I'm back from a company that runs gait-training centres for people with paralysed legs. It builds and repairs its own training equipment and now wants a self-balancing lower-body exoskeleton: a walking machine with twelve driven axes, six a leg, which is what their gait software commands. The wearer walks without crutches, hands free. They want 12 a year.

What they need:
- Wearers up to 90 kg, with hips up to 400 mm wide. Hip to knee 390 to 450 mm, knee to underside of shoe 440 to 560 mm, each set within 10 mm. Own shoes, up to 280 mm long.
- It sits down on a backless treatment bench, hips and knees at 90 degrees, and stands up again with the wearer.
- It passes an 800 mm door.
- 60 kg at most without the wearer.
- It runs from 48 V, like their chargers, for an hour of training.
- If power fails or someone hits the emergency stop, a standing wearer's hips and knees must not give way. Stopping must not depend on software. IEC 80601-2-78 applies.
- Each bay has an overhead tether with two hooks, which need eyes of at least 20 mm. It is always on.
- The wearer's vest has 38 mm webbing straps.
- Indoor use, all day, with several wearers in turn. What touches them must come off or adjust quickly.
- Their technicians want few kinds of spare drives.

This is a premium product. Safety and fit come before price, but they'll compare quotes.

The maker has sheet-metal work, welding, assembly, turning, electronics and multi-axis milling in house. Its regular suppliers do castings, forgings, plastic and metal printing, moulding, grinding, heat treatment, sewing, foam, gears and coatings.

**Design reasoning**

**What the machine must carry**

1. **Load cases.** I design for 160 kg, wearer and machine together: 1,570 N on one foot or 785 N on each of two.
   - Knee, rising with level thighs and the weight on the heels: at the longest shank the knee stands 460 × sin 16° = 127 mm ahead of the ankle and the heel grips 60 mm behind it. That is 785 × 0.187 = 147 N m.
   - Hip, rising: about 90 kg above the hips, taken 0.35 m ahead of them, gives 90 × 9.81 × 0.35 / 2 = 154 N m.
   - Abduction, on one leg: about 204 N m, an estimate still to be tested.
   - Ankle pitch, both feet loaded at the toe grips: 785 × 0.24 = 188 N m.

**Where twelve drives fit round a person**

2. **Hip layout.** Flexion sits beside the hip. Rotation and abduction sit behind the wearer, 158 and 220 mm back. An abduction drum beside the flexion drum would add 152 mm a side to the 680 mm width: 984 mm, too wide for the door. Behind the wearer it costs depth, which a backless bench allows.

3. **Coaxial drives at hip and knee.** A ball screw on a 50 mm crank would need 4,400 N at its best angle for 220 N m. At the ends of a 110° swing it would need 220 / (0.05 × cos 55°) = 7,700 N. A strain-wave reducer gives the same torque at every angle, and the whole stack fits in a 120 mm drum.

4. **Ankle drives behind the calf.** Two size-25 reducers would put 2.6 kg at the end of the leg before motors and housings. Instead, two ball screws with 4 mm lead move push rods to the heel. Together they pitch the foot; against each other they roll it. Both motors therefore share the pitch load.

**One stack for eight joints**

5. **Drive sizes.** All eight rotary joints use one frameless motor, 76 × 13 mm, 1.2 N m rated and 3.7 N m peak. Shaft, end shield and servo board are common too; the reducer and its stop block change, abduction has a wider brake, and the rotation has none. Each joint is held to an allowed peak below what the motor could give, to spare the reducer.

| Axis | Need, N m | Motor peak before losses, N m | Allowed peak, N m |
|---|---|---|---|
| Abduction, size 32 | 204 | 3.7 × 161 = 596 | 350 |
| Rotation, size 20 | about 16, estimated | 596 | 180, momentary |
| Hip flexion, size 25 | 154 | 3.7 × 121 = 448 | 220 |
| Knee, size 25 | 147 | 448 | 220 |
| Ankle pitch | 188 | see 6 | 190 |
| Subtalar | 1,570 × 0.070 × cos 42° = 82 | see 6 | 90 |

6. **Ankle force.** The rods act at least 90 mm from the pitch axis, so 190 N m needs 190 / (2 × 0.09) = 1,060 N a screw. The 1.4 N m motor peak gives 2π × 1.4 / 0.004 = 2,200 N before losses. Full roll torque at the same moment would add about 1,100 N, 2,160 N in all, but at a ball screw's usual 90% the motor gives only 1,980 N. Either the gait software keeps the two peaks apart or the ankles need a stronger motor; that has to be worked out. On one foot, 190 N m lets the weight go only 190 / 1,570 = 121 mm ahead of the ankle, so steps stay short.

7. **Bearings.** Each reducer carries its output on a crossed-roller bearing. At the rotation a stay under the drum adds a 6810 bearing, making a fork. The hip flexion drum has no outer support, which keeps the width down. Its bearing sees an estimated 330 to 500 N m and the knee's up to 306 N m, both probably more than their running rating. Both joints need a second bearing outside the drum; the door leaves (800 − 680) / 2 = 60 mm a side for it. How the hip arm and the knee bracket reach round the drum to it, and stay clear through the whole swing, has to be worked out.

**Standing when the power is gone**

8. **Brakes.** Shorting the motors only slows a fall. Abduction, hip flexion and knee therefore each have a spring-applied brake on the rotor shaft, inside the reducer's cup. At hip and knee a 56 mm brake of 1.3 N m fills the cup. Through 120:1 reducers it holds 1.3 × 121 = 157 N m without gear friction, only 3 to 10 N m above the needs in 5. These joints need 160:1 reducers, which would hold 1.3 × 161 = 209 N m. But their top speed would fall to 3,500 rpm / 161 = 22 rpm, or 130° a second, and a step that straightens the knee by 38° in half a second can peak at 1.9 × 38 / 0.5 = 144° a second. Slower steps that keep the swinging foot clear of the floor have to be worked out first, with the gait software. The steps shown in the model don't: the leg swings back almost straight, and its heel passes up to 10 mm below the standing foot. At abduction the same brake would have only 5 N m in hand. The wider cup there takes a 62 mm brake: 1.3 × (62 / 56)³ = 1.76 N m, taken as 1.7, which holds 1.7 × 161 = 274 N m. On the output side, the same kind of brake scaled up to 157 N m would be about 56 × ∛121 = 277 mm across.

9. **Stop chain.** The button's two contacts drop two contactors through self-holding relays. Each leg's bus is then shorted through 0.47 ohm and the brakes lose their supply. No software is involved. Rotation and ankles are damped but not held, so the tether remains necessary.

**Fitting different wearers**

10. **Thigh.** Two 7075 half-channels form an 84 × 68 mm tube round the knee housing's tongue. Travel is 380 to 460 mm, locked by an M8 screw in holes 16 mm apart.

11. **Shank.** A slide runs in a 60 mm groove in the shank frame, with a clamp screw and a lock screw in holes 10 mm apart. Knee to deck runs from 429 to 579 mm. A friction clamp alone would allow any length, but would depend on how hard each technician tightens it.

12. **Contact with the wearer.** Thigh cuffs close with an 850 mm hook-and-loop strap. The shin bar pulls out forwards after a plunger is drawn. The heel cup has four positions 6 mm apart, to bring the wearer's ankle onto the pitch axis.

13. **Feet.** Each milled 7075 plate is 352 mm long with its deck 42 mm up. Four three-axis force sensors tell the balance control where the load is.

**How the pieces are made**

- **Structure:** 7075-T6 milled from plate and anodised. At 12 to 48 a year, castings would need patterns for many handed pieces and give a weaker alloy. Pockets get cutter radii.
- **Light brackets, shields and handles:** milled 6061. Retainers and brake covers are turned.
- **Shafts and pins:** 42CrMo4, turned; bearing seats ground.
- **Covers:** PA12 powder printing, painted, mostly 2.4 mm walls. No tools, and left and right cost the same. The shank's sensor box has a flat lid, laser-cut from laminate.
- **Chassis, tray and board plate:** 5052 sheet, laser-cut and bent.
- **Pads and straps:** laser-cut foam and webbing.
- **Bought:** motors, reducers, brakes, bearings, ball screws, guides, rod ends, force sensors, computer, 2.2 kg battery, swivel eyes.

**Cables**

A 48 V pair and a screened CAN pair run down each leg from board to board. They loop under the hip arm, run inside the thigh and loop behind the knee. The calf hood is fixed to the shank frame, so the knee loop keeps its length at every setting; slack inside the hood takes up the travel.

**Order of assembly**

1. Fit each housing with stator, front bearing, shaft, brake or retainer, end shield, reducer, stop block and board. Run it in on the bench.
2. Bolt abduction units to the pelvis beam, then rotation units, yokes and hip arms.
3. Join the thigh halves round the knee unit and the thigh's loom, and hang them on the arms.
4. Add knee brackets, shank frames and lower shanks with the beds for the ankle drives.
5. Shrink the ankle pins into their links and fit these with the heels; then add the ankle drives with their push rods, the ankle boards and the soles.
6. Lay the rest of each leg's looms, then fit its covers, hip stay, cuff and pads.
7. Build the back unit on its spine, connect both legs, then fit the abduction covers and close the box.

For service, covers come off with screws. With bonded stators, a failed motor would mean changing its housing unit, of which there are seven kinds. At the eight rotary joints a rim on the end shield therefore clamps the stator against the housing's shoulder. The peak torque needs 3.7 / 0.037 = 100 N of friction, or some 500 N of clamping; the shield's four M3 screws give thousands. The rim is toleranced 0.1 to 0.2 mm long, so that they always press on the stator. With board and shield off, the stator is drawn off over the rotor, which itself comes on its shaft, one kind for all eight. Thermal paste fills the stator's gap; its cooling is to be tested. The ankle stators stay bonded into their stools, which are all alike.

**Check against the brief**

| Target | Verdict |
|---|---|
| Twelve driven axes | Met |
| 90 kg wearer | Missed: hip and knee bearings are probably overloaded until each joint has its second, and their life is then to be confirmed by their maker. Taken one at a time, static torques lie within the peaks, ankle pitch by only 2 N m, which 2 kg of second bearings and their supports would use up |
| Hips 400 mm | Met: 460 mm clear |
| Leg lengths within 10 mm | Met: at most 8 mm off at the thigh, 5 at the shank |
| Shoes 280 mm | Met: 297 mm of deck ahead of the heel cup's foam |
| Sitting at 90° | Joint ranges met: hip 115°, knee 110°. Room on the bench missed: the abduction drums reach 101 mm below the hip axis, and the cable loops hang lower, but a seated hip is only some 90 mm up. The wearer needs a firm cushion clear of both, and the machine needs rests under its drums, or it tips back and hangs on the wearer's thighs; the heights are to be tested |
| Rising from the bench | Missed with level thighs: the weight must come 460 − 127 − 60 = 273 mm ahead of the hips, too far for 115 − 90 = 25° of lean. To be tested from a raised bench |
| Hands-free walking | Not with the steps shown, which scrape the floor (see 8); to be tested with new ones |
| 800 mm door | Met standing: 680 mm with both legs straight ahead, before the second hip and knee bearings, which must stay well within 60 mm a side. Missed walking with the feet as drawn: standing on one shifts the weight at least 155 − 70 = 85 mm sideways, more than the 60 mm free there, so narrower steps have to be worked out |
| 60 kg | **Missed: about 69 kg.** Reducers alone are 12.7 kg. No cheap change sheds 9 kg. Will the buyer take it, with the second hip and knee bearings on top? |
| 48 V | Met: 13 cells in series, 48 V nominal. Full, they stand at 13 × 4.2 = 54.6 V; do the buyer's chargers stop there? |
| One hour | To be tested; 48 × 10.5 = 504 Wh |
| Indoor use all day | Not shown: the battery sits behind a screwed lid, so charging between wearers has to be planned from the buyer's daily hours, and heat and wear tested over them |
| Hips and knees hold | To be tested: on paper the brakes hold a standing wearer, but with only 157 − 154 = 3 N m in hand at the hip and 10 at the knee until these have 160:1 reducers; hip rotation is only damped, and if it turns under the wearer in the test, it needs a brake too, of at least 16 / 161 = 0.1 N m |
| Stop without software | To be tested; the circuit needs none |
| IEC 80601-2-78 | To be tested |
| Tether eyes | Met: 25 mm, 400 kg each. What the spine and its screws bear when the tether catches a fall has yet to be calculated |
| 38 mm webbing | Met: 86 mm along the rail slots' upright edges, 41 mm in the shoulder guides |
| Quick change of wearer | To be tested; lengths and heel cup need a hex key |
| Few spare drives | Met: one motor for eight joints, one for the four ankle screws, three reducers, two brakes |
| Price | Not costed |

One more weak spot: with the heel cup in its last two holes, the ankle link dents the foam wrap at the end of the foot's roll, by some 3 mm in the last but one and 8 mm in the last. The wearer may not feel that. A notch through the 5 mm foam would clear the first but not the second, so a smaller roll for the last hole, or another shape of link and wrap, has to be worked out, and the link's clearance tested with the widest shoe. The link can't simply be thinned: its wall is only some 11 mm there, and the push rod passes close behind it.

The model below doesn't have the 160:1 reducers and second bearings at hip and knee, steps that clear the floor and pass the door, stronger ankle motors or software that keeps the ankles' two peaks apart, a cure for the ankle wrap, or the bench's cushion and rests. Its release waits for these, for the calculation of the tether's load on the spine, and for the buyer's answer on the weight, a raised bench, the chargers and the daily hours.

design.py (build123d, millimetres) builds the pieces and their assembly, and ends with product, the parts list, where each made piece names the folder of its shop programs. Part 1 of 5:

FILE: design.py
"""Self-balancing lower-body exoskeleton with twelve driven axes. It faces -x.
Handed pieces are drawn for the left leg, on -y, so +y is inward; the right ones are their mirror images."""

import math
from contextlib import contextmanager
from functools import cache
from typing import NamedTuple

from build123d import *


# ---------------------------------------------------------------- skeleton
THIGH_LENGTH, SHANK_LENGTH, ANKLE_HEIGHT = 380, 420, 161
LEG_Y, FOOT_Y = 280, 155  # from the middle to the reducer seats of hip and knee, and to the middle of the foot
ABDUCTION_X, ABDUCTION_Y, ABDUCTION_Z = 220, 89, -25  # its reducer seat, from the middle of the hip axis
ROTATION_X, ROTATION_Y, ROTATION_Z = 158, 22, 1.5  # its reducer seat, from that of the hip
PELVIS_LEAN, BACK_LEAN, THIGH_LEAN, SHANK_LEAN, SUBTALAR_SLOPE = 7, 6, 1.5, 13, 42
HIP_HEIGHT = ANKLE_HEIGHT + SHANK_LENGTH * math.cos(math.radians(SHANK_LEAN)) + THIGH_LENGTH * math.cos(math.radians(THIGH_LEAN))

# Ranges, from the straight leg, and the angles at which it stands
ABDUCTION_RANGE, ROTATION_RANGE, SUBTALAR_RANGE = (-10, 17), (-10, 20), (-18, 18)
HIP_RANGE, KNEE_RANGE, ANKLE_RANGE = (-15, 115), (0, 110), (-9, 16)  # past 100 the knee needs a flexed hip, as in sitting
HIP_STANCE, KNEE_STANCE, ANKLE_STANCE = THIGH_LEAN - PELVIS_LEAN, THIGH_LEAN + SHANK_LEAN, SHANK_LEAN
THIGH_TRAVEL, SHANK_TRAVEL = (0, 80), (-110, 40)
PATIENT_KG, THIGH_SHARE, SHANK_SHARE, FOOT_SHARE = 90, 0.1, 0.05, 0.017  # the heaviest patient, and what of them each link swings


def facing(point, way, x=None):
    """A frame at the point whose z looks that way."""
    return Plane(origin=point, x_dir=x, z_dir=way).location


REAR, FORE, INWARD, OUTWARD, UP, DOWN = (1, 0, 0), (-1, 0, 0), (0, 1, 0), (0, -1, 0), (0, 0, 1), (0, 0, -1)
HERE, FLIP, BOTH = Location(), Rot(180, 0, 0), (-1, 1)
PELVIS = Pos(0, 0, HIP_HEIGHT) * Rot(0, PELVIS_LEAN, 0)
SPINE_FACE = Pos(122, 0, 70) * Rot(0, BACK_LEAN, 0)
BACK = PELVIS * SPINE_FACE
HIP = PELVIS * Pos(0, -LEG_Y, 0)
THIGH = Pos(0, -LEG_Y, HIP_HEIGHT) * Rot(0, THIGH_LEAN, 0)
KNEE = THIGH * Pos(0, 0, -THIGH_LENGTH)
SHANK = KNEE * Rot(0, -THIGH_LEAN - SHANK_LEAN, 0)
CALF_Y = LEG_Y - FOOT_Y
CALF = SHANK * Pos(0, CALF_Y, 0)
FOOT = CALF * Pos(0, 0, -SHANK_LENGTH) * Rot(0, SHANK_LEAN, 0) * Pos(0, 0, -ANKLE_HEIGHT)
ANKLE_ON_FOOT = Pos(0, 0, ANKLE_HEIGHT) * Rot(0, SUBTALAR_SLOPE, 0)  # x runs down the subtalar axis
ANKLE = FOOT * ANKLE_ON_FOOT

# A rotary drive's frame lies on its reducer seat: z toward the output, x toward the bus plugs.
ABDUCTION_AXIS = (LEG_Y - ABDUCTION_Y, ABDUCTION_Z)
ABDUCTION_DRIVE = facing((ABDUCTION_X, *ABDUCTION_AXIS), FORE, OUTWARD)
ROTATION_AXIS = (ROTATION_X, ROTATION_Y)
UPRIGHT_DRIVE = facing((0, 0, ROTATION_Z), UP, INWARD)
ROTATION_DRIVE = Pos(*ROTATION_AXIS) * UPRIGHT_DRIVE
HIP_DRIVE, KNEE_DRIVE = facing((0, 0, 0), INWARD, DOWN), facing((0, 0, 0), INWARD, UP)

# ---------------------------------------------------------------- sketches and features
CUT, TRIM, APART = Mode.SUBTRACT, Mode.INTERSECT, Mode.PRIVATE
LEAD_IN, FIT, SKIN = 0.5, 0.04, 2.4  # chamfer of seats; what comes off a pilot's diameter; wall of the sintered covers
SEAT_PRESS, JOURNAL_PRESS = 0.02, 0.01  # interference of a bearing in an N7 seat and on an m5 journal


def polar(radius, angle):
    return radius * math.cos(math.radians(angle)), radius * math.sin(math.radians(angle))


def outline(*corners):
    """A sketch through corners (u, v), or (u, v, radius) where they are rounded."""
    points, stops = [Vector(*c[:2]) for c in corners], []
    for k, (corner, point) in enumerate(zip(corners, points)):
        radius = corner[2] if len(corner) > 2 else 0
        back, on = (points[k - 1] - point).normalized(), (points[(k + 1) % len(points)] - point).normalized()
        if radius:
            half = math.radians(back.get_angle(on)) / 2
            reach, rise = radius / math.tan(half), radius / math.sin(half) - radius
            stops.append([point + back * reach, point + (back + on).normalized() * rise, point + on * reach])
        else:
            stops.append([point])
    edges = []
    for stop, following in zip(stops, stops[1:] + stops[:1]):
        if len(stop) == 3:
            edges.append(Edge.make_three_point_arc(*stop))
        if (following[0] - stop[-1]).length > 1e-6:
            edges.append(Edge.make_line(stop[-1], following[0]))
    face = Face(Wire(edges))
    return face if face.normal_at().Z > 0 else -face


def symmetric(*half):
    """An outline from its corners on the +u side."""
    return outline(*half, *[(-c[0], *c[1:]) for c in reversed(half)])


def rect(u0, u1, v0, v1, radius=0):
    return outline((u0, v0, radius), (u1, v0, radius), (u1, v1, radius), (u0, v1, radius))


def disc(d, u=0, v=0):
    return Pos(u, v) * Face(Wire.make_circle(d / 2))


def hexagon(flats):
    return outline(*[polar(flats / math.sqrt(3), angle) for angle in range(0, 360, 60)])


def sector(reach, start, end):
    return outline((0, 0), *[polar(reach, angle) for angle in (start, (start + end) / 2, end)])


def slot(width, u, v0, v1):
    """A round-ended slot between two centres on a line along v."""
    return rect(u - width / 2, u + width / 2, v0 - width / 2, v1 + width / 2, width / 2)


def arc_slot(width, pcd, start, end):
    """A round-ended slot between two angles on a circle."""
    return ((disc(pcd + width) - disc(pcd - width)) & sector(pcd, start, end)) + [disc(width, *polar(pcd / 2, angle)) for angle in (start, end)]


def blended(sketch, radius):
    """The sketch with its inside corners rounded, as a cutter leaves them."""
    face = sketch.faces()[0]
    inside = [v for v in face.vertices() if sum(face.is_inside(Vector(v) + Vector(*polar(0.2, a + 1))) for a in range(0, 360, 10)) > 19]
    return face.fillet_2d(radius, inside)


def strip(path, thickness):
    """The section of a bent strip whose middle runs through corners (u, v, radius)."""
    points, flanks = [Vector(*c[:2]) for c in path], ([], [])
    ways = [(b - a).normalized() for a, b in zip(points, points[1:])]
    for corner, point, before, after in zip(path, points, ways[:1] + ways, ways + ways[-1:]):
        left = Vector(0, 0, 1).cross(before + after) / (1 + before.dot(after))
        for flank, shift in zip(flanks, (thickness / 2, -thickness / 2)):
            radius = corner[2] - math.copysign(1, before.cross(after).Z) * shift if len(corner) > 2 else 0
            flank.append((point.X + left.X * shift, point.Y + left.Y * shift, radius))
    return outline(*flanks[0], *reversed(flanks[1]))


def along_x(sketch, x0, x1, mode=Mode.ADD, at=HERE):
    """Extrudes a sketch drawn in (y, z)."""
    return extrude(at * Pos(x0, 0, 0) * Plane.YZ.location * sketch, x1 - x0, dir=Plane(at).x_dir, mode=mode)


def along_y(sketch, y0, y1, mode=Mode.ADD, at=HERE):
    """Extrudes a sketch drawn in (x, z)."""
    return extrude(at * Pos(0, y0, 0) * Plane.XZ.location * sketch, y1 - y0, dir=Plane(at).y_dir, mode=mode)


def along_z(sketch, z0, z1, mode=Mode.ADD, at=HERE):
    """Extrudes a sketch drawn in (x, y)."""
    return extrude(at * Pos(0, 0, z0) * sketch, z1 - z0, dir=Plane(at).z_dir, mode=mode)


def revolved(profile, places=(HERE,), mode=Mode.ADD):
    """Revolves a profile of (radius, z) corners about the z axis of each place."""
    body = revolve(Plane.XZ.location * outline(*profile), Axis.Z, mode=APART)
    add([place * body for place in places], mode=mode)


def stepped(z, *steps, bore=0):
    """The profile of a shaft that starts at z; each step is (diameter, the z at which it ends)."""
    profile = [(bore / 2, z)]
    for d, end in steps:
        profile += [(d / 2, z), (d / 2, end)]
        z = end
    return profile + [(bore / 2, z)]


def holes(d, depth, places):
    """Flat-ended holes that go down from each place."""
    revolved(stepped(-depth, (d, 0)), places, CUT)


def seats(d, depth, places, lead=LEAD_IN):
    """Fitted bores with a lead-in."""
    revolved([(0, -depth), (d / 2, -depth), (d / 2, -lead), (d / 2 + lead, 0), (0, 0)], places, CUT)


def rim(part, axis, level):
    """The outer edges of the part's flat faces at that level."""
    faces = part.faces().filter_by(axis).filter_by_position(axis, level - 0.01, level + 0.01)
    return [edge for face in faces for edge in face.outer_wire().edges()]


def circle_of(pcd, angles, z, way=UP):
    return [facing((*polar(pcd / 2, a), z), way) for a in angles]


def right_handed(left):
    with BuildPart() as right:
        mirror(left, about=Plane.XZ)
    return right.part


def turned(profile):
    with BuildPart() as piece:
        revolved(profile)
    return piece.part


# ---------------------------------------------------------------- screws
# Cap screws are 12.9 and black button screws 10.9; all that go into metal get medium thread locker.
CAP, BUTTON, SUNK, TAPPING = "Cap screw", "Button screw", "Countersunk screw", "Tapping screw"
PITCH = {3: 0.5, 4: 0.7, 5: 0.8, 6: 1, 8: 1.25, 10: 1.5}
CLEARANCE = {3: 3.4, 3.5: 3.9, 4: 4.5, 5: 5.5, 6: 6.6, 8: 9}
HEAD = {CAP: {3: 5.5, 4: 7, 5: 8.5, 6: 10, 8: 13}, BUTTON: {3: 5.7, 4: 7.6, 5: 9.5, 6: 10.5, 8: 14}, SUNK: {3: 6.72, 4: 8.96, 8: 17.92}, TAPPING: {3.5: 6.6}}
CLINCH_NUT = {3: (4.2, 6.3, 1.5), 4: (5.4, 7.9, 2), 5: (6.4, 8.7, 2)}  # shank, body, height
STANDOFF_D, STANDOFF_LENGTH, INSERT_LENGTH = 4.2, 10, 8
GROMMET_SEAT, BUSH_SEAT, PLUG_SEAT = 12, 6.5, 9
GROMMET_WALL, GROMMET_LIP, GROMMET_GROOVE = 3, 14, (14.4, 2.5)  # its lip snaps behind a wall so thick; in a thicker one, into a groove


class Screws(NamedTuple):
    """Like screws: each seat lies under a head, with z out of the work; grip is what they pass before their thread."""

    kind: str
    d: float
    length: float
    grip: float
    seats: list

    def moved(self, frame):
        return self._replace(seats=[frame * seat for seat in self.seats])

    def mouths(self):
        return [seat * Pos(0, 0, -self.grip) for seat in self.seats]


def clearance(screws, sunk=0):
    """Their clearance holes, countersunk or, if sunk, counterbored from so far above the seat."""
    r, head = CLEARANCE[screws.d] / 2, HEAD[screws.kind][screws.d] / 2
    if screws.kind == SUNK:
        profile = [(0, -screws.grip), (r, -screws.grip), (r, r - head), (head, 0), (0, 0)]
    else:
        profile = stepped(-screws.grip, (2 * r, 0), *[(math.ceil(4 * head + 2) / 2, sunk)] * bool(sunk))
    revolved(profile, screws.seats, CUT)


def tapped(screws, through=0):
    """Their tapped holes: through a wall so thick, or blind, with two pitches of spare thread and two of core hole."""
    pitch, depth = PITCH[screws.d], screws.length - screws.grip + 2 * PITCH[screws.d]
    blind = stepped(-depth - 2 * pitch, (screws.d - pitch, -depth), (screws.d, 0))
    revolved(stepped(-through, (screws.d, 0)) if through else blind, screws.mouths(), CUT)


def insert_holes(screws):
    holes(screws.d + 1, INSERT_LENGTH + 3, screws.mouths())


# ---------------------------------------------------------------- rotary drive: one stack, three reducer sizes
STATOR_D, STATOR_BORE, ROTOR_D, ROTOR_BORE = 76, 47, 46, 30
STACK_REAR, STACK_FRONT, WINDING = -24.5, -11.5, 6.5
FRONT_BEARING_D, FRONT_BEARING_T, SEAL_D, SEAL_T = 28, 7, 24, 5  # bearing 6902, which locates the shaft both ways; shaft seal 15 x 24 x 5
MOTOR_BORES = (STATOR_D, FRONT_BEARING_D)
SLEEVE_D, SLEEVE_WAIST, SHIELD_PCD = 92, 83, 85
SHIELD_Z, SHIELD_BACK, MAGNET_Z, RING_Z, BOARD_Z = -33, -37.5, -41, -42, -44
MAGNET_D, MAGNET_T, RING_BORE, RING_D, RING_T = 6, 2.5, 12, 20, 3  # the ring's 20 poles cancel on the axis, where the output's magnet is read
SHAFT_TAIL, SPIGOT_D, SPIGOT_LENGTH, ENCODER_BORE = -36, 10, 5, 7.5
GAP_PAD, GAP_PAD_T = (-21, 14, -23.5, -12), 2.5  # under the bridge; it gives way to the gate drivers
JOURNAL_D, FRONT_BEARING_Z, REAR_BEARING_Z, SEAL_Z = 15, -5, -35, 3.5
HUB_D, HUB_FLAT, HUB_Z, HUB_END, SHAFT_END, SHAFT_BORE = 13, 5.5, 14, 26, 28.5, 6.5
BULKHEAD_Z, BOSS_Z, RETAINER_Z, RETAINER_D, RETAINER_HUB = -4, -6.5, 0, 42, 29
ROTOR_LAND, FLAT_Z = 2.5, SEAL_Z + SEAL_T  # the rotor is bonded on two lands; the flat drives the brake's disc and the wave generator
BRAKE_D, BRAKE_T, BRAKE_PCD, BRAKE_ANGLES, BRAKE_DISC = 56, 14.5, 50, (0, 120, 240), (10.5, 12.5)  # the holding brake stands on the bulkhead, inside the reducer's cup
BRAKE_COVER_T, GENERATOR_HUB, HUB_SEAL_D, HUB_SEAL_T = 1.5, 30, 37, 4  # shaft seal 30 x 37 x 4
BRAKE_LEAD_X, BRAKE_WAY_X, BRAKE_SLOT_DEPTH = -21, -51, 2  # where its leads leave the brake, and where they drop into the cable gallery
CIRCLIP_T, CIRCLIPS = 1, {JOURNAL_D: (14.3, FRONT_BEARING_Z + FRONT_BEARING_T), HUB_D: (12.4, HUB_END)}  # DIN 471: each shaft size's groove, and its z
CIRCLIP_GROOVE = CIRCLIP_T + 0.1
ROD_D, ROD_END, ROD_R, GLUE_GAP = 4, 44, 2.01, 0.06
ENCODER_ROD = [(0, MAGNET_Z + MAGNET_T), (ROD_R, MAGNET_Z + MAGNET_T), (ROD_R, ROD_END - 0.8), (ROD_R - 0.3, ROD_END), (0, ROD_END)]
STOP_ANGLE, STOP_HALF, STOP_RING, STOP_CORNER, STOP_KEY_D = 180, 36, 3.5, 5.2, 13
LEAD_X = -32  # where the phase leads leave the stator
BOARD_D, BOARD_FLAT, BOARD_T = 76, 25, 1.6
BOARD_HOLES = [(12 * i, 31.5 * j) for i in BOTH for j in BOTH]
DIAGONALS, SHIELD_ANGLES = (45, 135, 225, 315), (25, 155, 205, 335)
BOARD_SEAT = Pos(0, 0, BOARD_Z) * FLIP
BOARD_SCREWS = Screws(CAP, 3, 6, BOARD_T, [Pos(x, y, BOARD_T) for x, y in BOARD_HOLES])
SHIELD_SCREWS = Screws(CAP, 3, 10, SHIELD_Z - SHIELD_BACK, circle_of(SHIELD_PCD, SHIELD_ANGLES, SHIELD_BACK, DOWN))
RETAINER_SCREWS = Screws(CAP, 3, 10, SEAL_Z - RETAINER_Z, circle_of(35.5, DIAGONALS, SEAL_Z))
COVER_SCREWS = Screws(CAP, 3, 25, 18, circle_of(SHIELD_PCD, DIAGONALS, SHIELD_Z - 18, DOWN))


class Reducer(NamedTuple):
    """A hat-type strain-wave unit with its crossed-roller bearing, to the sizes of the SHG series."""

    size: int
    ratio: int
    d: float
    ring: float
    length: float
    output_d: float
    cup: float
    ring_pcd: float
    output_pcd: float
    screw: int
    plate: float  # thickness of the link that its output carries
    skirt: float  # bore of that link's skirt
    lug: float  # degrees that each of that link's stop lugs spans
    grams: int
    wider: int = 0  # what its brake has over BRAKE_D

    def brake_screws(self):
        top = BRAKE_T + BRAKE_COVER_T
        return Screws(CAP, 3, 20, top, circle_of(BRAKE_PCD + self.wider, BRAKE_ANGLES, top))

    def ring_screws(self):
        grip = self.ring + STOP_RING
        return Screws(CAP, self.screw, {3: 30, 4: 35, 5: 45}[self.screw], grip, circle_of(self.ring_pcd, range(15, 360, 30), grip))

    def stop_key(self, play=0):
        """A lobe toward the thigh's neck, so that the stop block of hip and knee goes in one way only."""
        return disc(STOP_KEY_D + play, self.d / 2 - 3.5)

    def output_screws(self):
        grip, angles = self.plate - self.screw - 0.5, [360 / 16 * (k + 0.5) for k in range(16)]
        return Screws(CAP, self.screw, {3: 14, 4: 12, 5: 16}[self.screw], grip, circle_of(self.output_pcd, angles, self.length + grip))

    def stop_lugs(self, low, high):
        """The two lugs in the skirt that meet the stop block when the output has turned to low and to high."""
        half, band = STOP_HALF + 0.05, disc(self.skirt + 1) - disc(self.output_d + 2)
        lugs = [band & sector(self.d, face, face + way * self.lug) for face, way in ((STOP_ANGLE + half - low, 1), (STOP_ANGLE - half - high, -1))]
        return blended(disc(self.skirt + 2) - disc(self.skirt) + lugs, STOP_CORNER)


SMALL = Reducer(20, 160, 90, 20, 33.5, 70, 52, 84, 62, 3, 13, 93, 95, 810)
MEDIUM = Reducer(25, 120, 110, 24, 37, 85, 64, 102, 77, 4, 9, 112, 20, 1310)
LARGE = Reducer(32, 160, 142, 30, 44, 110, 84, 132, 100, 5, 12, 145, 12, 2940, 6)
BRAKED = (MEDIUM, LARGE)  # hip flexion, knee and abduction, which bear the wearer's weight


def motor_bores(drive, reducer, mouth):
    """Stator bore, bearing seat and reducer seat of a housing, with its tapped holes."""
    r, seat, shoulder, boss = STATOR_D / 2, reducer.d / 2, FRONT_BEARING_D / 2 - 1.5, RETAINER_D / 2
    revolved([(0, SHIELD_Z), (r + LEAD_IN, SHIELD_Z), (r, SHIELD_Z + LEAD_IN), (r, STACK_FRONT), (r - 1, STACK_FRONT), (r - 1, BULKHEAD_Z), (boss, BULKHEAD_Z),
              (boss, BOSS_Z), (shoulder, BOSS_Z), (shoulder, 0), (seat, 0), (seat, mouth - LEAD_IN), (seat + LEAD_IN, mouth), (0, mouth)], [drive], CUT)
    seats(FRONT_BEARING_D, -FRONT_BEARING_Z, [drive], 0.3)
    if reducer in BRAKED:
        tapped(reducer.brake_screws().moved(drive), -BULKHEAD_Z)
        along_z(rect(BRAKE_WAY_X - 3.5, BRAKE_LEAD_X, -3.5, 3.5, 3.5), -BRAKE_SLOT_DEPTH, 0, CUT, drive)  # the brake's leads are potted in this slot
        holes(6.2, -STACK_FRONT, [drive * Pos(BRAKE_WAY_X, 0, 0)])
    else:
        tapped(RETAINER_SCREWS.moved(drive), -BOSS_Z)
    for screws in (reducer.ring_screws(), SHIELD_SCREWS, COVER_SCREWS):
        tapped(screws.moved(drive))


def output_face(drive, reducer, turn):
    """Pilot, bolt circle, encoder rod seat and stop lugs of the link on a reducer's output."""
    r, tip, boss = (reducer.cup - FIT) / 2, reducer.length - 2.5, ROD_END - 13
    revolved([(0, tip), (r - LEAD_IN, tip), (r, tip + LEAD_IN), (r, reducer.length), (0, reducer.length)], [drive])
    revolved(stepped(boss, (12, reducer.length)), [drive])
    revolved(stepped(reducer.length + 1.5, (reducer.cup - 8, reducer.length + reducer.plate), bore=14), [drive], CUT)
    seats(ROD_D, ROD_END - boss, [drive * Pos(0, 0, boss) * FLIP], 0.3)
    clearance(reducer.output_screws().moved(drive), reducer.screw + 0.5)
    along_z(reducer.stop_lugs(*turn), reducer.ring + STOP_RING + reducer.screw + 0.5, reducer.length, at=drive)


def sleeve_sketch():
    """A disc with a lobe round each pair of screws."""
    return blended(disc(SLEEVE_WAIST) + [arc_slot(SLEEVE_D - SHIELD_PCD, SHIELD_PCD, *pair) for pair in zip(SHIELD_ANGLES, DIAGONALS)], 5.2)


def cover_posts(drive, skin):
    """Posts from a cover's skin down to the end shield, with their screw holes."""
    for seat in COVER_SCREWS.seats:
        add(along_z(disc(9, seat.position.X, seat.position.Y), -70, SHIELD_BACK, APART, drive) & skin)
    clearance(COVER_SCREWS.moved(drive), 20)


def rotor_shaft_blank():
    journal, hub, nose = (JOURNAL_D + JOURNAL_PRESS) / 2, (ROTOR_BORE - GLUE_GAP) / 2, HUB_D / 2 - 0.02
    return turned([(SHAFT_BORE / 2, SHAFT_TAIL), (journal - LEAD_IN, SHAFT_TAIL), (journal, SHAFT_TAIL + LEAD_IN),
                   (journal, REAR_BEARING_Z + 5), (8.75, REAR_BEARING_Z + 5), (8.75, STACK_REAR), (hub - LEAD_IN, STACK_REAR),
                   (hub, STACK_REAR + LEAD_IN), (hub, STACK_FRONT), (16.5, STACK_FRONT), (16.5, STACK_FRONT + 2), (9, STACK_FRONT + 2), (9, FRONT_BEARING_Z),
                   (journal, FRONT_BEARING_Z), (journal, HUB_Z - 1.5), (journal - LEAD_IN, HUB_Z), (nose, HUB_Z), (nose, SHAFT_END - LEAD_IN),
                   (nose - LEAD_IN, SHAFT_END), (SHAFT_BORE / 2, SHAFT_END)])


def make_rotor_shaft():
    with BuildPart() as shaft:
        add(rotor_shaft_blank())
        for groove, z in CIRCLIPS.values():  # one circlip holds the fixed bearing against its shoulder, the other the wave generator
            revolved(stepped(z, (ROTOR_BORE, z + CIRCLIP_GROOVE), bore=groove), mode=CUT)
        holes(SPIGOT_D, SPIGOT_LENGTH + 0.5, [Pos(0, 0, SHAFT_TAIL) * FLIP])
        revolved(stepped(STACK_REAR + ROTOR_LAND, (ROTOR_BORE, STACK_FRONT - ROTOR_LAND), bore=JOURNAL_D), mode=CUT)
        along_z(rect(HUB_FLAT - 0.02, HUB_D, -HUB_D, HUB_D), FLAT_Z, SHAFT_END, CUT)
    return shaft.part


def make_circlip(d):
    with BuildPart() as clip:
        groove, z = CIRCLIPS[d]
        eyes = [(-groove / 2 - 1.7, 2.1 * i) for i in BOTH]
        along_z(disc(groove + 3.4, 0.5) + [disc(3.3, *eye) for eye in eyes] - [disc(groove), rect(-d, 0, -0.5, 0.5), *[disc(1.7, *eye) for eye in eyes]], z, z + CIRCLIP_T)
    return clip.part


def retainer_blank():
    r, hub, top = RETAINER_D / 2, RETAINER_HUB / 2, SEAL_Z + SEAL_T
    ring, seal, face = (FRONT_BEARING_D + FIT) / 2, SEAL_D / 2, FRONT_BEARING_Z + FRONT_BEARING_T
    return turned([(ring + 0.3, RETAINER_Z), (r, RETAINER_Z), (r, SEAL_Z), (hub, SEAL_Z), (hub, top), (seal + LEAD_IN, top), (seal, top - LEAD_IN), (seal, SEAL_Z),
                   (seal - 0.8, SEAL_Z), (seal - 0.8, face + 0.5), (seal + 0.5, face + 0.5), (seal + 0.5, face), (ring, face), (ring, RETAINER_Z + 0.3)])


def make_bearing_retainer():
    """It is centred on the fixed bearing's outer ring, clamps that against the wave generator's thrust, and carries the seal."""
    with BuildPart() as retainer:
        add(retainer_blank())
        clearance(RETAINER_SCREWS)
    return retainer.part


def make_brake(reducer):
    """Magnet body, sprung armature and plate. It is centred on the fixed bearing's outer ring, and clamps that in place of the retainer."""
    with BuildPart() as brake:
        r, ring, face, (armature, plate) = (BRAKE_D + reducer.wider) / 2, (FRONT_BEARING_D + FIT) / 2, FRONT_BEARING_Z + FRONT_BEARING_T, BRAKE_DISC
        revolved([(ring + 0.3, 0), (r, 0), (r, armature - 2.5), (r - 0.5, armature - 2.5), (r - 0.5, armature), (12.5, armature), (12.5, face), (ring, face), (ring, 0.3)])
        revolved(stepped(armature, (5.5, plate)), circle_of(BRAKE_PCD + reducer.wider, BRAKE_ANGLES, 0))
        revolved([(GENERATOR_HUB / 2 + 1, plate), (r, plate), (r, BRAKE_T - LEAD_IN), (r - LEAD_IN, BRAKE_T), (GENERATOR_HUB / 2 + 1, BRAKE_T)])
        along_z(rect(-r, BRAKE_LEAD_X, -2, 2), 0, 1.5, CUT)
        clearance(reducer.brake_screws())
    return brake.part


def make_brake_disc(reducer):
    """The lined disc on its hub, as it runs with the brake released."""
    with BuildPart() as friction:
        armature, plate = BRAKE_DISC
        revolved(stepped(FLAT_Z, (22, armature + 0.05), (43 + reducer.wider, plate - 0.05), (22, HUB_Z - 0.5)))
        along_z(disc(JOURNAL_D + FIT) - rect(HUB_FLAT, HUB_D, -HUB_D, HUB_D), FLAT_Z, HUB_Z, CUT)
    return friction.part


def brake_cover_blank(reducer):
    d = BRAKE_D + reducer.wider
    r, outside, seal = (d + FIT) / 2, d / 2 + BRAKE_COVER_T, HUB_SEAL_D / 2
    lip, face, shoulder = 0.2, BRAKE_T + BRAKE_COVER_T, BRAKE_T + HUB_SEAL_T
    return turned([(r + 0.3, lip), (outside, lip), (outside, face), (seal + 2, face), (seal + 2, shoulder + 0.8), (seal - 2, shoulder + 0.8), (seal - 2, shoulder),
                   (seal, shoulder), (seal, BRAKE_T + LEAD_IN), (seal + LEAD_IN, BRAKE_T), (r, BRAKE_T), (r, lip + 0.3)])


def make_brake_cover(reducer):
    """It keeps the reducer's grease off the brake: its seal runs on the wave generator's hub, and its lip and screw heads are bedded in sealant."""
    with BuildPart() as cover:
        add(brake_cover_blank(reducer))
        clearance(reducer.brake_screws())
    return cover.part


def make_encoder_hub():
    """Of aluminium, so that no steel lies round the output's magnet."""
    seat, spigot, end = (RING_BORE - GLUE_GAP) / 2, (SPIGOT_D - GLUE_GAP) / 2, SHAFT_TAIL + SPIGOT_LENGTH
    return turned([(ENCODER_BORE / 2, RING_Z), (seat - 0.3, RING_Z), (seat, RING_Z + 0.3), (seat, RING_Z + RING_T), (7, RING_Z + RING_T), (7, SHAFT_TAIL),
                   (spigot, SHAFT_TAIL), (spigot, end - LEAD_IN), (spigot - LEAD_IN, end), (ENCODER_BORE / 2, end)])


def make_gap_pad():
    with BuildPart() as pad:
        along_z(rect(*GAP_PAD, 2), BOARD_Z, BOARD_Z + GAP_PAD_T)
    return pad.part


def make_end_shield():
    with BuildPart() as shield:
        along_z(sleeve_sketch(), SHIELD_BACK, SHIELD_Z)
        pilot, face, boss = (STATOR_D - FIT) / 2, SHIELD_Z + 1.5, REAR_BEARING_Z + 5.5
        revolved([(0, SHIELD_Z), (pilot, SHIELD_Z), (pilot, STACK_REAR - 0.3), (pilot - 0.3, STACK_REAR), (pilot - 1.5, STACK_REAR), (pilot - 1.5, face),
                  (15, face), (15, boss), (0, boss)])  # the rim, toleranced 0.1 to 0.2 long, clamps the stator against the housing's shoulder
        revolved(stepped(SHIELD_BACK + 2.5, (67, face), bore=30), mode=CUT)
        revolved(stepped(BOARD_Z, (7, SHIELD_BACK)), [Pos(*hole) for hole in BOARD_HOLES])
        along_z(rect(*GAP_PAD, 2), BOARD_Z + GAP_PAD_T, SHIELD_BACK)  # this land takes the bridge's heat to the housing
        seats(24, 6.3, [Pos(0, 0, boss)])  # bearing 6802 and its wave spring
        holes(RING_D + 0.6, 10, [Pos(0, 0, boss)])  # the shield lifts off over the encoder ring
        along_z(slot(7, LEAD_X + 0.5, -5, 5), SHIELD_BACK, face, CUT)
        tapped(BOARD_SCREWS.moved(BOARD_SEAT))
        clearance(SHIELD_SCREWS)
        clearance(COVER_SCREWS)
    return shield.part


def make_encoder_rod():
    return turned(ENCODER_ROD)


def make_stop_block(reducer):
    """A tooth on a ring that all twelve of the reducer's screws clamp."""
    with BuildPart() as block:
        band, top, screws = disc(reducer.d - 0.4) - disc(reducer.output_d + 2), reducer.ring + STOP_RING, reducer.ring_screws()
        along_z(blended(band + (reducer.stop_key() - disc(reducer.ring_pcd)), STOP_CORNER) if reducer is MEDIUM else band, reducer.ring, top)
        notches = [Rot(0, 0, STOP_ANGLE + 15 * i - 90) * slot(2 * reducer.screw + 0.6, 0, reducer.ring_pcd / 2, reducer.d) for i in BOTH]
        tooth = (band & disc(reducer.d - 1) & sector(reducer.d, STOP_ANGLE - STOP_HALF, STOP_ANGLE + STOP_HALF)).faces()[0]
        along_z(tooth.fillet_2d(4, tooth.vertices().sort_by(Axis.X)[:2]) - notches, top, reducer.length - 0.5)
        clearance(screws)
    return block.part


def make_servo_board():
    with BuildPart() as board:
        along_z(disc(BOARD_D) & rect(-BOARD_FLAT, BOARD_FLAT, -BOARD_D, BOARD_D), 0, BOARD_T)
        holes(3.2, BOARD_T, BOARD_SCREWS.seats)
    return board.part


def make_stator():
    return turned(stepped(STACK_REAR - WINDING, (STATOR_D - 4, STACK_REAR), (STATOR_D - FIT, STACK_FRONT), (STATOR_D - 4, STACK_FRONT + WINDING), bore=STATOR_BORE))


def make_ring(bore, d, width, edge=0.3):
    """A bought ring on z = 0 with broken edges at its bore."""
    r = bore / 2
    return turned([(r + edge, 0), (d / 2, 0), (d / 2, width), (r + edge, width), (r, width - edge), (r, edge)])


def make_race(d, pitch, width):
    """One ring of a ball bearing, from its seat d to the balls, which lock it to the other."""
    r, balls, middle = d / 2, pitch / 2 + math.copysign(0.01, d - pitch), width / 2
    edge = r - math.copysign(0.3, d - pitch)
    return turned([(r, 0.3), (edge, 0), (balls, 0), (balls, middle - 1), (balls - 0.7, middle), (balls, middle + 1), (balls, width), (edge, width), (r, width - 0.3)])


def make_reducer_ring(reducer):
    """The bearing's outer ring, with the flexspline and its brim."""
    with BuildPart() as ring:
        r, race, cup, middle = (reducer.d - FIT) / 2, reducer.output_d / 2 + 0.05, reducer.cup / 2, reducer.ring / 2 + 2
        revolved([(cup - 0.7, 0), (r - 0.3, 0), (r, 0.3), (r, reducer.ring), (race, reducer.ring), (race, middle + 3), (race + 3, middle), (race, middle - 3),
                  (race, 3), (cup - 0.1, 3), (cup - 0.1, reducer.length - 4), (cup - 0.7, reducer.length - 4)])
        clearance(reducer.ring_screws())
    return ring.part


def make_reducer_output(reducer):
    """The bearing's inner ring, with the circular spline."""
    with BuildPart() as output:
        r, middle = reducer.output_d / 2, reducer.ring / 2 + 2
        revolved([(reducer.cup / 2, 4), (r, 4), (r, middle - 3), (r + 3, middle), (r, middle + 3), (r, reducer.length), (reducer.cup / 2, reducer.length)])
        holes(reducer.screw, 2.5 * reducer.screw, reducer.output_screws().mouths())
    return output.part


def make_wave_generator(reducer):
    with BuildPart() as generator:
        revolved(stepped(HUB_Z, (GENERATOR_HUB, reducer.length - 17), (reducer.cup - 1.6, reducer.length - 5)))
        chamfer(rim(generator, Axis.Z, HUB_Z), LEAD_IN)
        along_z(disc(HUB_D) - rect(HUB_FLAT, HUB_D, -HUB_D, HUB_D), HUB_Z, HUB_END, CUT)
        along_z(disc(23), HUB_END, reducer.length, CUT)
        seats(HUB_D, 0.6, [Pos(0, 0, HUB_Z) * FLIP], 0.3)
    return generator.part


# ---------------------------------------------------------------- standard parts
CLIP_FOOT, CLIP_REACH, CLIP_RISE = 2.6, 8, 4.4  # a clip's tab, and from its screw to its cable
BUS_D, LEAD_D = 6.7, 2.8  # the bus bundle; a sensor lead
LOOM_SLOT = BUS_D + 0.5


def clip_screws(*clips):
    return Screws(BUTTON, 3, 6, CLIP_FOOT, [clip * Pos(0, 0, CLIP_FOOT) for clip in clips])


def make_screw(kind, d, length):
    with BuildPart() as screw:
        r, head = d / 2, HEAD[kind][d] / 2
        top = {CAP: d, BUTTON: 0.55 * d, SUNK: 0, TAPPING: 0.8 * d}[kind]
        crown = {CAP: [(r, 0), (head, 0), (head, 0.9 * d), (head - 0.1 * d, top)], SUNK: [(r, r - head), (head, 0)]}
        revolved([(0, -length), (r, -length), *crown.get(kind, [(r, 0), (head, 0), (head, 0.15 * top), (0.8 * head, 0.62 * top), (0.42 * head, top)]), (0, top)])
        along_z(outline(*[polar(d * (0.45 if kind == CAP else 0.34), a) for a in range(0, 360, 60)]), top - 0.45 * d, top, CUT)
    return screw.part


def make_nut(d, flats, height):
    with BuildPart() as nut:
        along_z(hexagon(flats) - disc(d), 0, height)
    return nut.part


def make_dowel(d, length):
    return turned([(0, 0), (0.4 * d, 0), (d / 2, 0.1 * d), (d / 2, length - 0.1 * d), (0.4 * d, length), (0, length)])


def make_clinch_nut(d):
    shank, body, height = CLINCH_NUT[d]
    return turned(stepped(-0.9, (shank, 0), (body, height), bore=d))


def make_sleeve(bore, d, z0, z1):
    return turned(stepped(z0, (d, z1), bore=bore))


def snap_bush(bore, seat, wall, lip, flange):
    """A flange (diameter, height) before the wall, and a tapered lip behind it."""
    tip = -wall - GROMMET_GROOVE[1] + 0.2
    return turned([(bore / 2, tip), (seat / 2 - 0.3, tip), (lip / 2, -wall - 0.8), (lip / 2, -wall), *stepped(-wall, (seat, 0), flange, bore=bore)[1:]])


def make_grommet(bore):
    return snap_bush(bore, GROMMET_SEAT, GROMMET_WALL, GROMMET_LIP, (15, 2))


def make_lead_bush():
    return snap_bush(LEAD_D, BUSH_SEAT, 4, 8, (8, 1))


def grommet_ports(depth, places):
    """Bores through thick walls, with the groove for the grommet's lip."""
    seats(GROMMET_SEAT, depth, places)
    holes(*GROMMET_GROOVE, [place * Pos(0, 0, -GROMMET_WALL) for place in places])


def make_blanking_plug():
    r = PLUG_SEAT / 2 + 0.25  # the rubber shank is squeezed in its hole
    return turned([(0, -2), (r - LEAD_IN, -2), (r, LEAD_IN - 2), (r, 0), (7, 0), (7, 1.5, 1.2), (0, 1.5)])


def make_cable_clip(bore=BUS_D):
    with BuildPart() as clip:
        along_y(rect(-4, CLIP_REACH, 0, CLIP_FOOT) + rect(CLIP_REACH - CLIP_RISE, CLIP_REACH + CLIP_RISE, 0, 2 * CLIP_RISE, 3.5) - disc(bore, CLIP_REACH, CLIP_RISE), -4.5, 4.5)
        clearance(clip_screws(HERE))
    return clip.part


# ---------------------------------------------------------------- pelvis and hip
ABDUCTION_D, ABDUCTION_SEAM, ABDUCTION_BACK = 152, 205, 282
ROTATION_D, ROTATION_MOUTH, LUG_REACH = 100, 22, 64
WALL_HOLES = circle_of(87.5, (-12, 0, 12, *range(60, 121, 12), 168, 180, 192), SHIELD_Z, DOWN)  # they lighten the rotation drum, away from its lug
DRUM_D, DRUM_OUT, DRUM_IN = 120, -39, 29
LINK_IN, CAP_T = MEDIUM.length + MEDIUM.plate, 4  # inner face of hip arm and knee bracket; the caps on them
ARM_OUT, ARM_TOP, ARM_BOTTOM, ARM_END, ARM_BLEND, LUG_X, LUG_Z = -22, 48, -34, 104, 95, 83, 3
ABDUCTION_TURN, HIP_TURN, KNEE_TURN = ((-high, -low) for low, high in (ABDUCTION_RANGE, HIP_RANGE, KNEE_RANGE))  # of each output in its housing
BEAM_FRONT = ABDUCTION_X - LARGE.length - LARGE.plate
BEAM_CLIP = facing((BEAM_FRONT, -123, 27), FORE, OUTWARD)
SPINE_T = 6
SPINE_SCREWS = Screws(CAP, 8, 20, SPINE_T, [facing((-SPINE_T, y, z), FORE) for y, z in ((-78, -25), (-30, -25), (30, -25), (78, -25), (0, -72))])
LUG_SCREWS = Screws(CAP, 8, 25, 13, [facing((LUG_REACH + 13, 21 * i, z), REAR) for i in BOTH for z in (-17, 12)])
LUG_DOWELS = [facing((LUG_REACH - 8, 0, z), REAR) for z in (-17, 12)]
FEED_HOLE, LINK_HOLE = (facing((ROTATION_X + LUG_REACH, 96, z), FORE) for z in (-12, -37))
CAP_FLAT, CAP_SLOT, SEAM_WIDTH, SEAM_DEPTH = 50.5, 8, 1.2, 0.4
CAP_HOLES = [facing((CAP_FLAT, 13.5 * i, -48), REAR) for i in BOTH]
YOKE_SCREWS = Screws(CAP, 8, 45, 32.5, [facing((96, ARM_OUT + 10, z), OUTWARD) for z in (13.5, 37.5)])
DOWEL_SLEEVE_D, DOWEL_SLEEVE_HALF = 11, 6  # round both screws, they carry the hip's torque
DOWEL_SLEEVES = [seat * Pos(0, 0, -26) for seat in YOKE_SCREWS.seats]
LID_SCREWS = Screws(SUNK, 3, 10, CAP_T, circle_of(80, (45, 225, 315), ARM_TOP + CAP_T - ROTATION_Z)).moved(ROTATION_DRIVE)
INNER_CAP_SCREWS = Screws(SUNK, 3, 8, CAP_T, circle_of(SHIELD_PCD, DIAGONALS, LINK_IN + CAP_T))
YOKE_PLUG = facing((ROTATION_X, ROTATION_Y - ROTATION_D / 2 + 0.6, 39), OUTWARD)
CAP_FLOOR, CAP_BOTTOM, STAY_BEARING, STAY_BEARING_Z = -57, -60, (50, 65, 7), -67.5  # bearing 6810, under the rotation drum
STAY_TOP, STAY_BOTTOM, STAY_FRONT, STAY_OUT, STAY_IN = ROTATION_Z + CAP_BOTTOM - 0.5, -68, 86, -14, 32.5
STAY_SCREWS = Screws(CAP, 8, 45, 25, [facing((95, y, ARM_BOTTOM - 25), DOWN) for y in (-3, 26)])
CHEEK_T = 3
CHEEK = facing((0, ARM_OUT + CHEEK_T / 2, 0), OUTWARD, REAR)
CHEEK_SCREW = Screws(BUTTON, 8, 12, CHEEK_T, [facing((84, ARM_OUT, -10), OUTWARD)])


def make_pelvis_beam():
    with BuildPart() as beam:
        axis, face = (-ABDUCTION_Y, ABDUCTION_Z), BEAM_FRONT + LARGE.plate
        along_x(blended(disc(ABDUCTION_D, *axis) + outline((0, -62), (0, 56), (-92, 56, 6), (-92, -62)), 4.5), BEAM_FRONT, face)
        along_x(disc(ABDUCTION_D, *axis) - disc(LARGE.skirt, *axis), face, ABDUCTION_SEAM - 0.5)
        along_x(outline((0, 56), (-40, 56, 6), (-40, 34, 6), (-11, 34, 12), (-11, -15, 8), (0, -15)) + rect(-89, -67, 34, 56, 5), 105, BEAM_FRONT)  # carries the spine
        along_x(outline((0, 52), (-21, 52, 6.5), (-21, 38, 6.5), (-7, 38, 7), (-7, 8, 6.5), (0, 8)), 105, BEAM_FRONT, CUT)
        along_x(rect(-100, 1, -120, 20), -30, 0, CUT, SPINE_FACE)
        drive = Pos(0, -LEG_Y, 0) * ABDUCTION_DRIVE
        output_face(drive, LARGE, ABDUCTION_TURN)
        along_z(arc_slot(14, 128, -95, 38), LARGE.length, LARGE.length + LARGE.plate - 2.5, CUT, drive)  # the outboard rim carries only the skirt
        tapped(clip_screws(BEAM_CLIP))
        mirror(about=Plane.XZ)
        tapped(SPINE_SCREWS.moved(SPINE_FACE))
    return beam.part


@cache
def make_abduction_link():
    with BuildPart() as link:
        front, back = ROTATION_X + LUG_REACH, ABDUCTION_X - SHIELD_Z
        drum, arm = disc(ABDUCTION_D - 5.4, *ABDUCTION_AXIS), rect(-14, ABDUCTION_AXIS[0], -52, 28, 10)
        along_x(drum, ABDUCTION_SEAM, front)
        along_x(blended(drum + arm, 9), front, ABDUCTION_X + 16)
        along_x(blended(disc(SLEEVE_D, *ABDUCTION_AXIS) + outline((-14, -52, 10), (170, -52), (190, 14), (110, 28, 30), (-14, 28, 10)), 9), front, back)
        gallery = (disc(SLEEVE_D + 32) - disc(SLEEVE_D + 2) - outline((0, 0), polar(300, 110), polar(300, -110))) + [disc(15, *polar(SLEEVE_D / 2 + 8.5, 110 * i)) for i in BOTH]
        along_x(Pos(*ABDUCTION_AXIS) * gallery, ABDUCTION_X + 6, back, CUT)
        along_x(outline((-10, -49, 7), (110, -44, 12), (110, 18, 12), (-10, 25, 7)), front + LUG_SCREWS.grip, back, CUT)
        along_x(outline((90, -43), (140, -43, 12), (140, -10, 30), (152, 15, 7), (90, 17)), ABDUCTION_X + 17, back, CUT)
        motor_bores(ABDUCTION_DRIVE, LARGE, ABDUCTION_X - ABDUCTION_SEAM)
        clearance(LUG_SCREWS.moved(Pos(*ROTATION_AXIS)))
        revolved(stepped(0, (6, 8 + LUG_SCREWS.grip)), [Pos(*ROTATION_AXIS) * dowel for dowel in LUG_DOWELS], CUT)
        grommet_ports(LUG_SCREWS.grip, [FEED_HOLE, LINK_HOLE])
    return link.part


def abduction_skin(inset):
    with BuildPart() as skin:
        paddle = disc(ABDUCTION_D - 2 * inset, *ABDUCTION_AXIS) + rect(-20 + inset, ABDUCTION_AXIS[0], -60 + inset, 38 - inset, 14 - inset)
        along_x(blended(paddle, 20 + inset), ABDUCTION_SEAM, ABDUCTION_BACK - inset)
        fillet(rim(skin, Axis.X, ABDUCTION_BACK - inset), 13 - inset)
    return skin.part


@cache
def make_abduction_cover():
    with BuildPart() as cover:
        add(abduction_skin(0))
        add(abduction_skin(SKIN), mode=CUT)
        along_z(disc(ROTATION_D + 4, *ROTATION_AXIS), -70, 50, CUT)
        cover_posts(ABDUCTION_DRIVE, abduction_skin(1))
    return cover.part


def make_rotation_housing():
    with BuildPart() as housing:
        bottom, top = ROTATION_Z + SHIELD_Z, ROTATION_Z + ROTATION_MOUTH
        along_z(blended(disc(ROTATION_D - 1) + rect(0, LUG_REACH, -31, 31, 2), 7.5), bottom, top)
        along_z(blended(disc(ROTATION_D) + rect(0, LUG_REACH, -31.5, 31.5, 1), 7), -11, 14)  # the band between the drum's two seams
        motor_bores(UPRIGHT_DRIVE, SMALL, ROTATION_MOUTH)
        holes(7.5, 20, [UPRIGHT_DRIVE * hole for hole in WALL_HOLES])
        tapped(LUG_SCREWS)
        seats(6, 8, [dowel * Pos(0, 0, 8) for dowel in LUG_DOWELS], 0.3)
    return housing.part


def make_rotation_cap():
    """It is centred on the end shield, and its journal runs in the hip stay."""
    with BuildPart() as cap:
        r, journal, seat, top = ROTATION_D / 2, (STAY_BEARING[0] + JOURNAL_PRESS) / 2, (SLEEVE_D + FIT) / 2, SHIELD_Z - 0.3
        revolved([(journal - 4, STAY_BEARING_Z), (journal - LEAD_IN, STAY_BEARING_Z), (journal, STAY_BEARING_Z + LEAD_IN), (journal, CAP_BOTTOM - 0.5), (journal + 2, CAP_BOTTOM - 0.5),
                  (journal + 2, CAP_BOTTOM), (r, CAP_BOTTOM), (r, top), (seat + LEAD_IN, top), (seat, top - LEAD_IN), (seat, SHIELD_BACK), (0, SHIELD_BACK), (0, CAP_BOTTOM), (journal - 4, CAP_BOTTOM)])
        flank = polar(r - 1, 45)
        along_z(outline(flank, (CAP_FLAT, 22, 4), (CAP_FLAT, -22, 4), (flank[0], -flank[1])) - disc(ROTATION_D - 1), CAP_BOTTOM, top)  # the grommets' seat
        room = (disc(SLEEVE_D - 0.6) - [disc(8, *polar(SHIELD_PCD / 2, angle)) for angle in DIAGONALS]).faces()[0]
        along_z(room.fillet_2d(4.2, [v for v in room.vertices() if abs(v.Y) > 1]), CAP_FLOOR, SHIELD_BACK, CUT)
        grommet_ports(12, CAP_HOLES)
        for hole in CAP_HOLES:  # open to the rim, so that the cap goes on over the plugged looms
            _, y, z = hole.position
            along_x(rect(y - CAP_SLOT / 2, y + CAP_SLOT / 2, z, top), CAP_FLAT - 12, CAP_FLAT, CUT)
        clearance(COVER_SCREWS, 20)
    return cap.part

@cache
def make_hip_stay():
    """With the yoke it makes a fork round the rotation drum, so that two bearings share the leg's moment."""
    with BuildPart() as stay:
        x, y = ROTATION_AXIS
        flanks = [(x + u, y + v) for u, v in (polar(ROTATION_D / 2, 255), polar(ROTATION_D / 2, 125))]
        tongue = outline((STAY_FRONT, STAY_OUT, 5), (ARM_END, STAY_OUT, 20), *flanks, (STAY_FRONT, STAY_IN, 5))
        along_z(disc(ROTATION_D, x, y) + tongue, STAY_BOTTOM, STAY_TOP)
        chamfer(rim(stay, Axis.Z, STAY_BOTTOM), 1.5)
        along_z((tongue & rect(STAY_FRONT, 118, -50, 100)) - disc(ROTATION_D + 2, x, y), STAY_TOP, ARM_BOTTOM)
        seats(STAY_BEARING[1], STAY_BEARING[2] + 0.5, [Pos(x, y, STAY_TOP)])
        holes(3.5, STAY_TOP - STAY_BOTTOM, [Pos(x, y) * hole for hole in circle_of(SHIELD_PCD, DIAGONALS, STAY_TOP)])  # a key reaches the cap's screws
        clearance(STAY_SCREWS, 10)
        seats(DOWEL_SLEEVE_D, DOWEL_SLEEVE_HALF + 0.5, [mouth * FLIP for mouth in STAY_SCREWS.mouths()], 0.3)
    return stay.part


def yoke_sketch():
    return blended(disc(ROTATION_D, *ROTATION_AXIS) + rect(LUG_X, ROTATION_X, ARM_OUT, ARM_OUT + 36), 4)


@cache
def make_hip_yoke():
    with BuildPart() as yoke:
        skirt = ROTATION_Z + ROTATION_MOUTH + 0.5
        along_z(yoke_sketch(), skirt, ARM_TOP)
        along_z(rect(LUG_X, 114, ARM_OUT, ARM_OUT + 36) - disc(ROTATION_D + 2, *ROTATION_AXIS), LUG_Z, skirt)
        along_x(rect(ARM_OUT, ARM_OUT + SEAM_DEPTH, skirt - SEAM_WIDTH, skirt), LUG_X, 114, CUT)  # the drum's seam runs on between the screws
        along_z(disc(SMALL.skirt, *ROTATION_AXIS), skirt, ARM_TOP - SMALL.plate, CUT)
        output_face(ROTATION_DRIVE, SMALL, ROTATION_RANGE)
        clearance(YOKE_SCREWS, 10)
        seats(DOWEL_SLEEVE_D, DOWEL_SLEEVE_HALF + 0.5, [sleeve * FLIP for sleeve in DOWEL_SLEEVES], 0.3)
        revolved(stepped(-2.2, (PLUG_SEAT, 0), (14.5, 1)), [YOKE_PLUG], CUT)
        tapped(LID_SCREWS)
    return yoke.part


@cache
def make_yoke_lid():
    with BuildPart() as lid:
        along_z(yoke_sketch(), ARM_TOP, ARM_TOP + CAP_T)
        fillet([e for e in rim(lid, Axis.Z, ARM_TOP + CAP_T) if e.center().X > LUG_X + 1], 2.5)
        clearance(LID_SCREWS)
    return lid.part


def drum_output(drive, turn):
    """The skirt and output face that hip arm and knee bracket share."""
    along_y(disc(MEDIUM.skirt), DRUM_IN, MEDIUM.length, CUT)
    output_face(drive, MEDIUM, turn)
    tapped(INNER_CAP_SCREWS.moved(drive))


def arm_sketch(gap=0):
    """The arm's web rises under the hood to the top of the drum."""
    return outline((0, ARM_BOTTOM), (ARM_END, ARM_BOTTOM, 10), (ARM_END, ARM_TOP + gap), (LUG_X, ARM_TOP + gap, 12), (56, DRUM_D / 2 + gap, 30), (0, DRUM_D / 2 + gap))


@cache
def make_hip_arm():
    with BuildPart() as arm:
        along_y(blended(disc(DRUM_D) + arm_sketch(), ARM_BLEND), DRUM_IN + 0.5, LINK_IN)
        along_y(outline((64, ARM_BOTTOM, 6), (ARM_END, ARM_BOTTOM, 10), (ARM_END, ARM_TOP), (64, ARM_TOP)), ARM_OUT + CHEEK_T, DRUM_IN + 0.5)
        along_y(rect(LUG_X, ARM_END, LUG_Z, ARM_TOP) + disc(9, LUG_X + 2, LUG_Z + 2), ARM_OUT, ARM_OUT + 36, CUT)  # the yoke's lug beds in this notch
        along_y(rect(STAY_FRONT, ARM_END, ARM_BOTTOM, 0), STAY_OUT, LINK_IN)  # the stay's seat
        drum_output(HIP_DRIVE, HIP_TURN)
        seats(DOWEL_SLEEVE_D, DOWEL_SLEEVE_HALF + 0.5, DOWEL_SLEEVES + STAY_SCREWS.mouths(), 0.3)
        tapped(YOKE_SCREWS)
        tapped(STAY_SCREWS)
        tapped(CHEEK_SCREW)
    return arm.part


@cache
def make_hip_hood():
    with BuildPart() as hood:
        top, inner = ARM_TOP + CAP_T, LINK_IN + CAP_T
        crest = [(-6, 71, 14), (50, 71, 45), (LUG_X - 0.3, top)]
        plate = (disc(DRUM_D) + outline((0, ARM_BOTTOM), polar(DRUM_D / 2, 127), *crest, (ARM_END, top, 5), (ARM_END, ARM_BOTTOM, 10))).faces()[0]
        plate = plate.fillet_2d(ARM_BLEND, [plate.vertices().group_by(Axis.Y)[0].sort_by(Axis.X)[0]])
        along_y(blended(plate, 7), LINK_IN, inner)
        fillet(rim(hood, Axis.Y, inner), 3.5)
        roof = outline((-15, ARM_TOP + 0.3), (-15, 64), *crest, (LUG_X - 0.3, ARM_TOP + 0.3)) - disc(DRUM_D + 3)
        along_y(roof, ARM_OUT, LINK_IN)
        along_y(arm_sketch(0.5), DRUM_IN, LINK_IN, CUT)
        clearance(INNER_CAP_SCREWS.moved(HIP_DRIVE))
    return hood.part


def make_hip_cheek():
    with BuildPart() as cheek:
        x, z = LUG_X - 0.3, LUG_Z - 0.3
        plate = outline((46, ARM_TOP), (46, 20), (57, -20), (63, ARM_BOTTOM, 5), (ARM_END, ARM_BOTTOM, 10), (ARM_END, z), (x, z), (x, ARM_TOP))
        along_z(plate - disc(DRUM_D + 3), -CHEEK_T / 2, CHEEK_T / 2)
        clearance(CHEEK_SCREW.moved(CHEEK.inverse()))
    return cheek.part


# ---------------------------------------------------------------- thigh
THIGH_HALF, NECK_END, CHANNEL_END, SPIGOT_END, SLIDER_END = 42, 76, 304, 116, 260
WEB, OUTER_WALL, INNER_WALL, SLIDER_FLOOR = 4, 4, 4, 4
CORE_OUT, CORE_IN, CORE_HALF = DRUM_OUT + OUTER_WALL, DRUM_IN - INNER_WALL, THIGH_HALF - WEB
FLOOR_Y, NECK_HOLE_D, NECK_HOLE_DEPTH = CORE_OUT + SLIDER_FLOOR, 16, 24
NECK_BORE_D, NECK_BORE_DEPTH = 22, 21.5  # they lighten the knee's neck
NECK_BORES = [Pos(x, y, NECK_END + 8) for x, y in ((-21, -17), (-21, 9), (21, 9))]
HIP_PORT, KNEE_PORT = (facing((THIGH_HALF, -26, 55 * way), REAR) for way in BOTH)
HIP_CLIP, KNEE_CLIP = (facing((-CLIP_REACH, FLOOR_Y, 106 * way), INWARD, REAR) for way in BOTH)
FRONT_CHANNEL_SCREWS = Screws(BUTTON, 8, 16, WEB, [facing((-28, DRUM_OUT, -89), OUTWARD), facing((-THIGH_HALF, -22, -106), FORE)])
INNER_CHANNEL_SCREWS = Screws(BUTTON, 8, 16, INNER_WALL, [facing((28 * i, DRUM_IN, -89), INWARD) for i in BOTH])
REAR_CHANNEL_SCREWS = Screws(BUTTON, 6, 16, WEB, [facing((THIGH_HALF, -20, z), REAR) for z in (-86, -106)])
GUIDE_SLEEVE_D, GUIDE_SLEEVE_LENGTH, SLIDER_PLAY = 10, SLIDER_FLOOR + 0.1, 0.1
THIGH_STEP = 16
THIGH_GUIDE = Screws(BUTTON, 6, 16, OUTER_WALL + GUIDE_SLEEVE_LENGTH, [facing((18 * i, DRUM_OUT, -196 - 18 * i), OUTWARD) for i in BOTH])
THIGH_NUT = facing((0, CORE_OUT + GUIDE_SLEEVE_LENGTH + 3, -196), INWARD, REAR)
THIGH_TIE, TIE_T, LOCK_HOLE_D = Pos(0, 0, -268), 8, 8.2
TIE_SCREWS = Screws(BUTTON, 8, 12, INNER_WALL, [facing((19 * i, DRUM_IN, -261), INWARD) for i in BOTH])
THIGH_LOCK = Screws(BUTTON, 8, 16, 2 * WEB + 0.05, [facing((-THIGH_HALF, -12, -275), FORE)])
FRONT_PLUG = facing((-12, DRUM_IN, -176), INWARD)
REAR_PLUG, KNEE_PLUG = facing((26, DRUM_OUT, -191), OUTWARD), facing((-31, DRUM_OUT, 66), OUTWARD)
BRACKET_OUT = 7
BRACKET_TOP_SCREW = Screws(CAP, 6, 25, 9 + WEB, [facing((THIGH_HALF + 9, 15, -106), REAR)])
BRACKET_FOOT_SCREWS = Screws(CAP, 3, 10, 6.4, [facing((THIGH_HALF + 6.4, 18, z), REAR) for z in (-195, -204)])
BOW_Z, BOW_HALF, BOW_T = -152, 19, 8
BOW_SCREWS = Screws(CAP, 6, 25, 15, [facing((76, DRUM_IN - 15, BOW_Z + 10 * i), OUTWARD) for i in BOTH])
CUFF_FRONT, CUFF_REAR, CUFF_HALF, CUFF_CORNER = -112, 62, 74, 56  # outside of the strap
CUFF = Pos(0, DRUM_IN + 3 + CUFF_HALF, -172)
WEBBING, PADDING, LAP, WASHER_T = 2, 10, 2.2, 1.2  # a strap's end laps over the other and holds by hook and loop
CUFF_SCREWS = Screws(BUTTON, 5, 10, WEBBING + WASHER_T, [facing((CUFF_REAR - WEBBING - WASHER_T, CUFF.position.Y + 9 * i, BOW_Z), FORE) for i in BOTH])


def neck_hole(way):
    """The cable's way from the tongue into the drum"""
    return facing((0, FLOOR_Y + 9, way * (NECK_END + 2)), (0, 0, way))
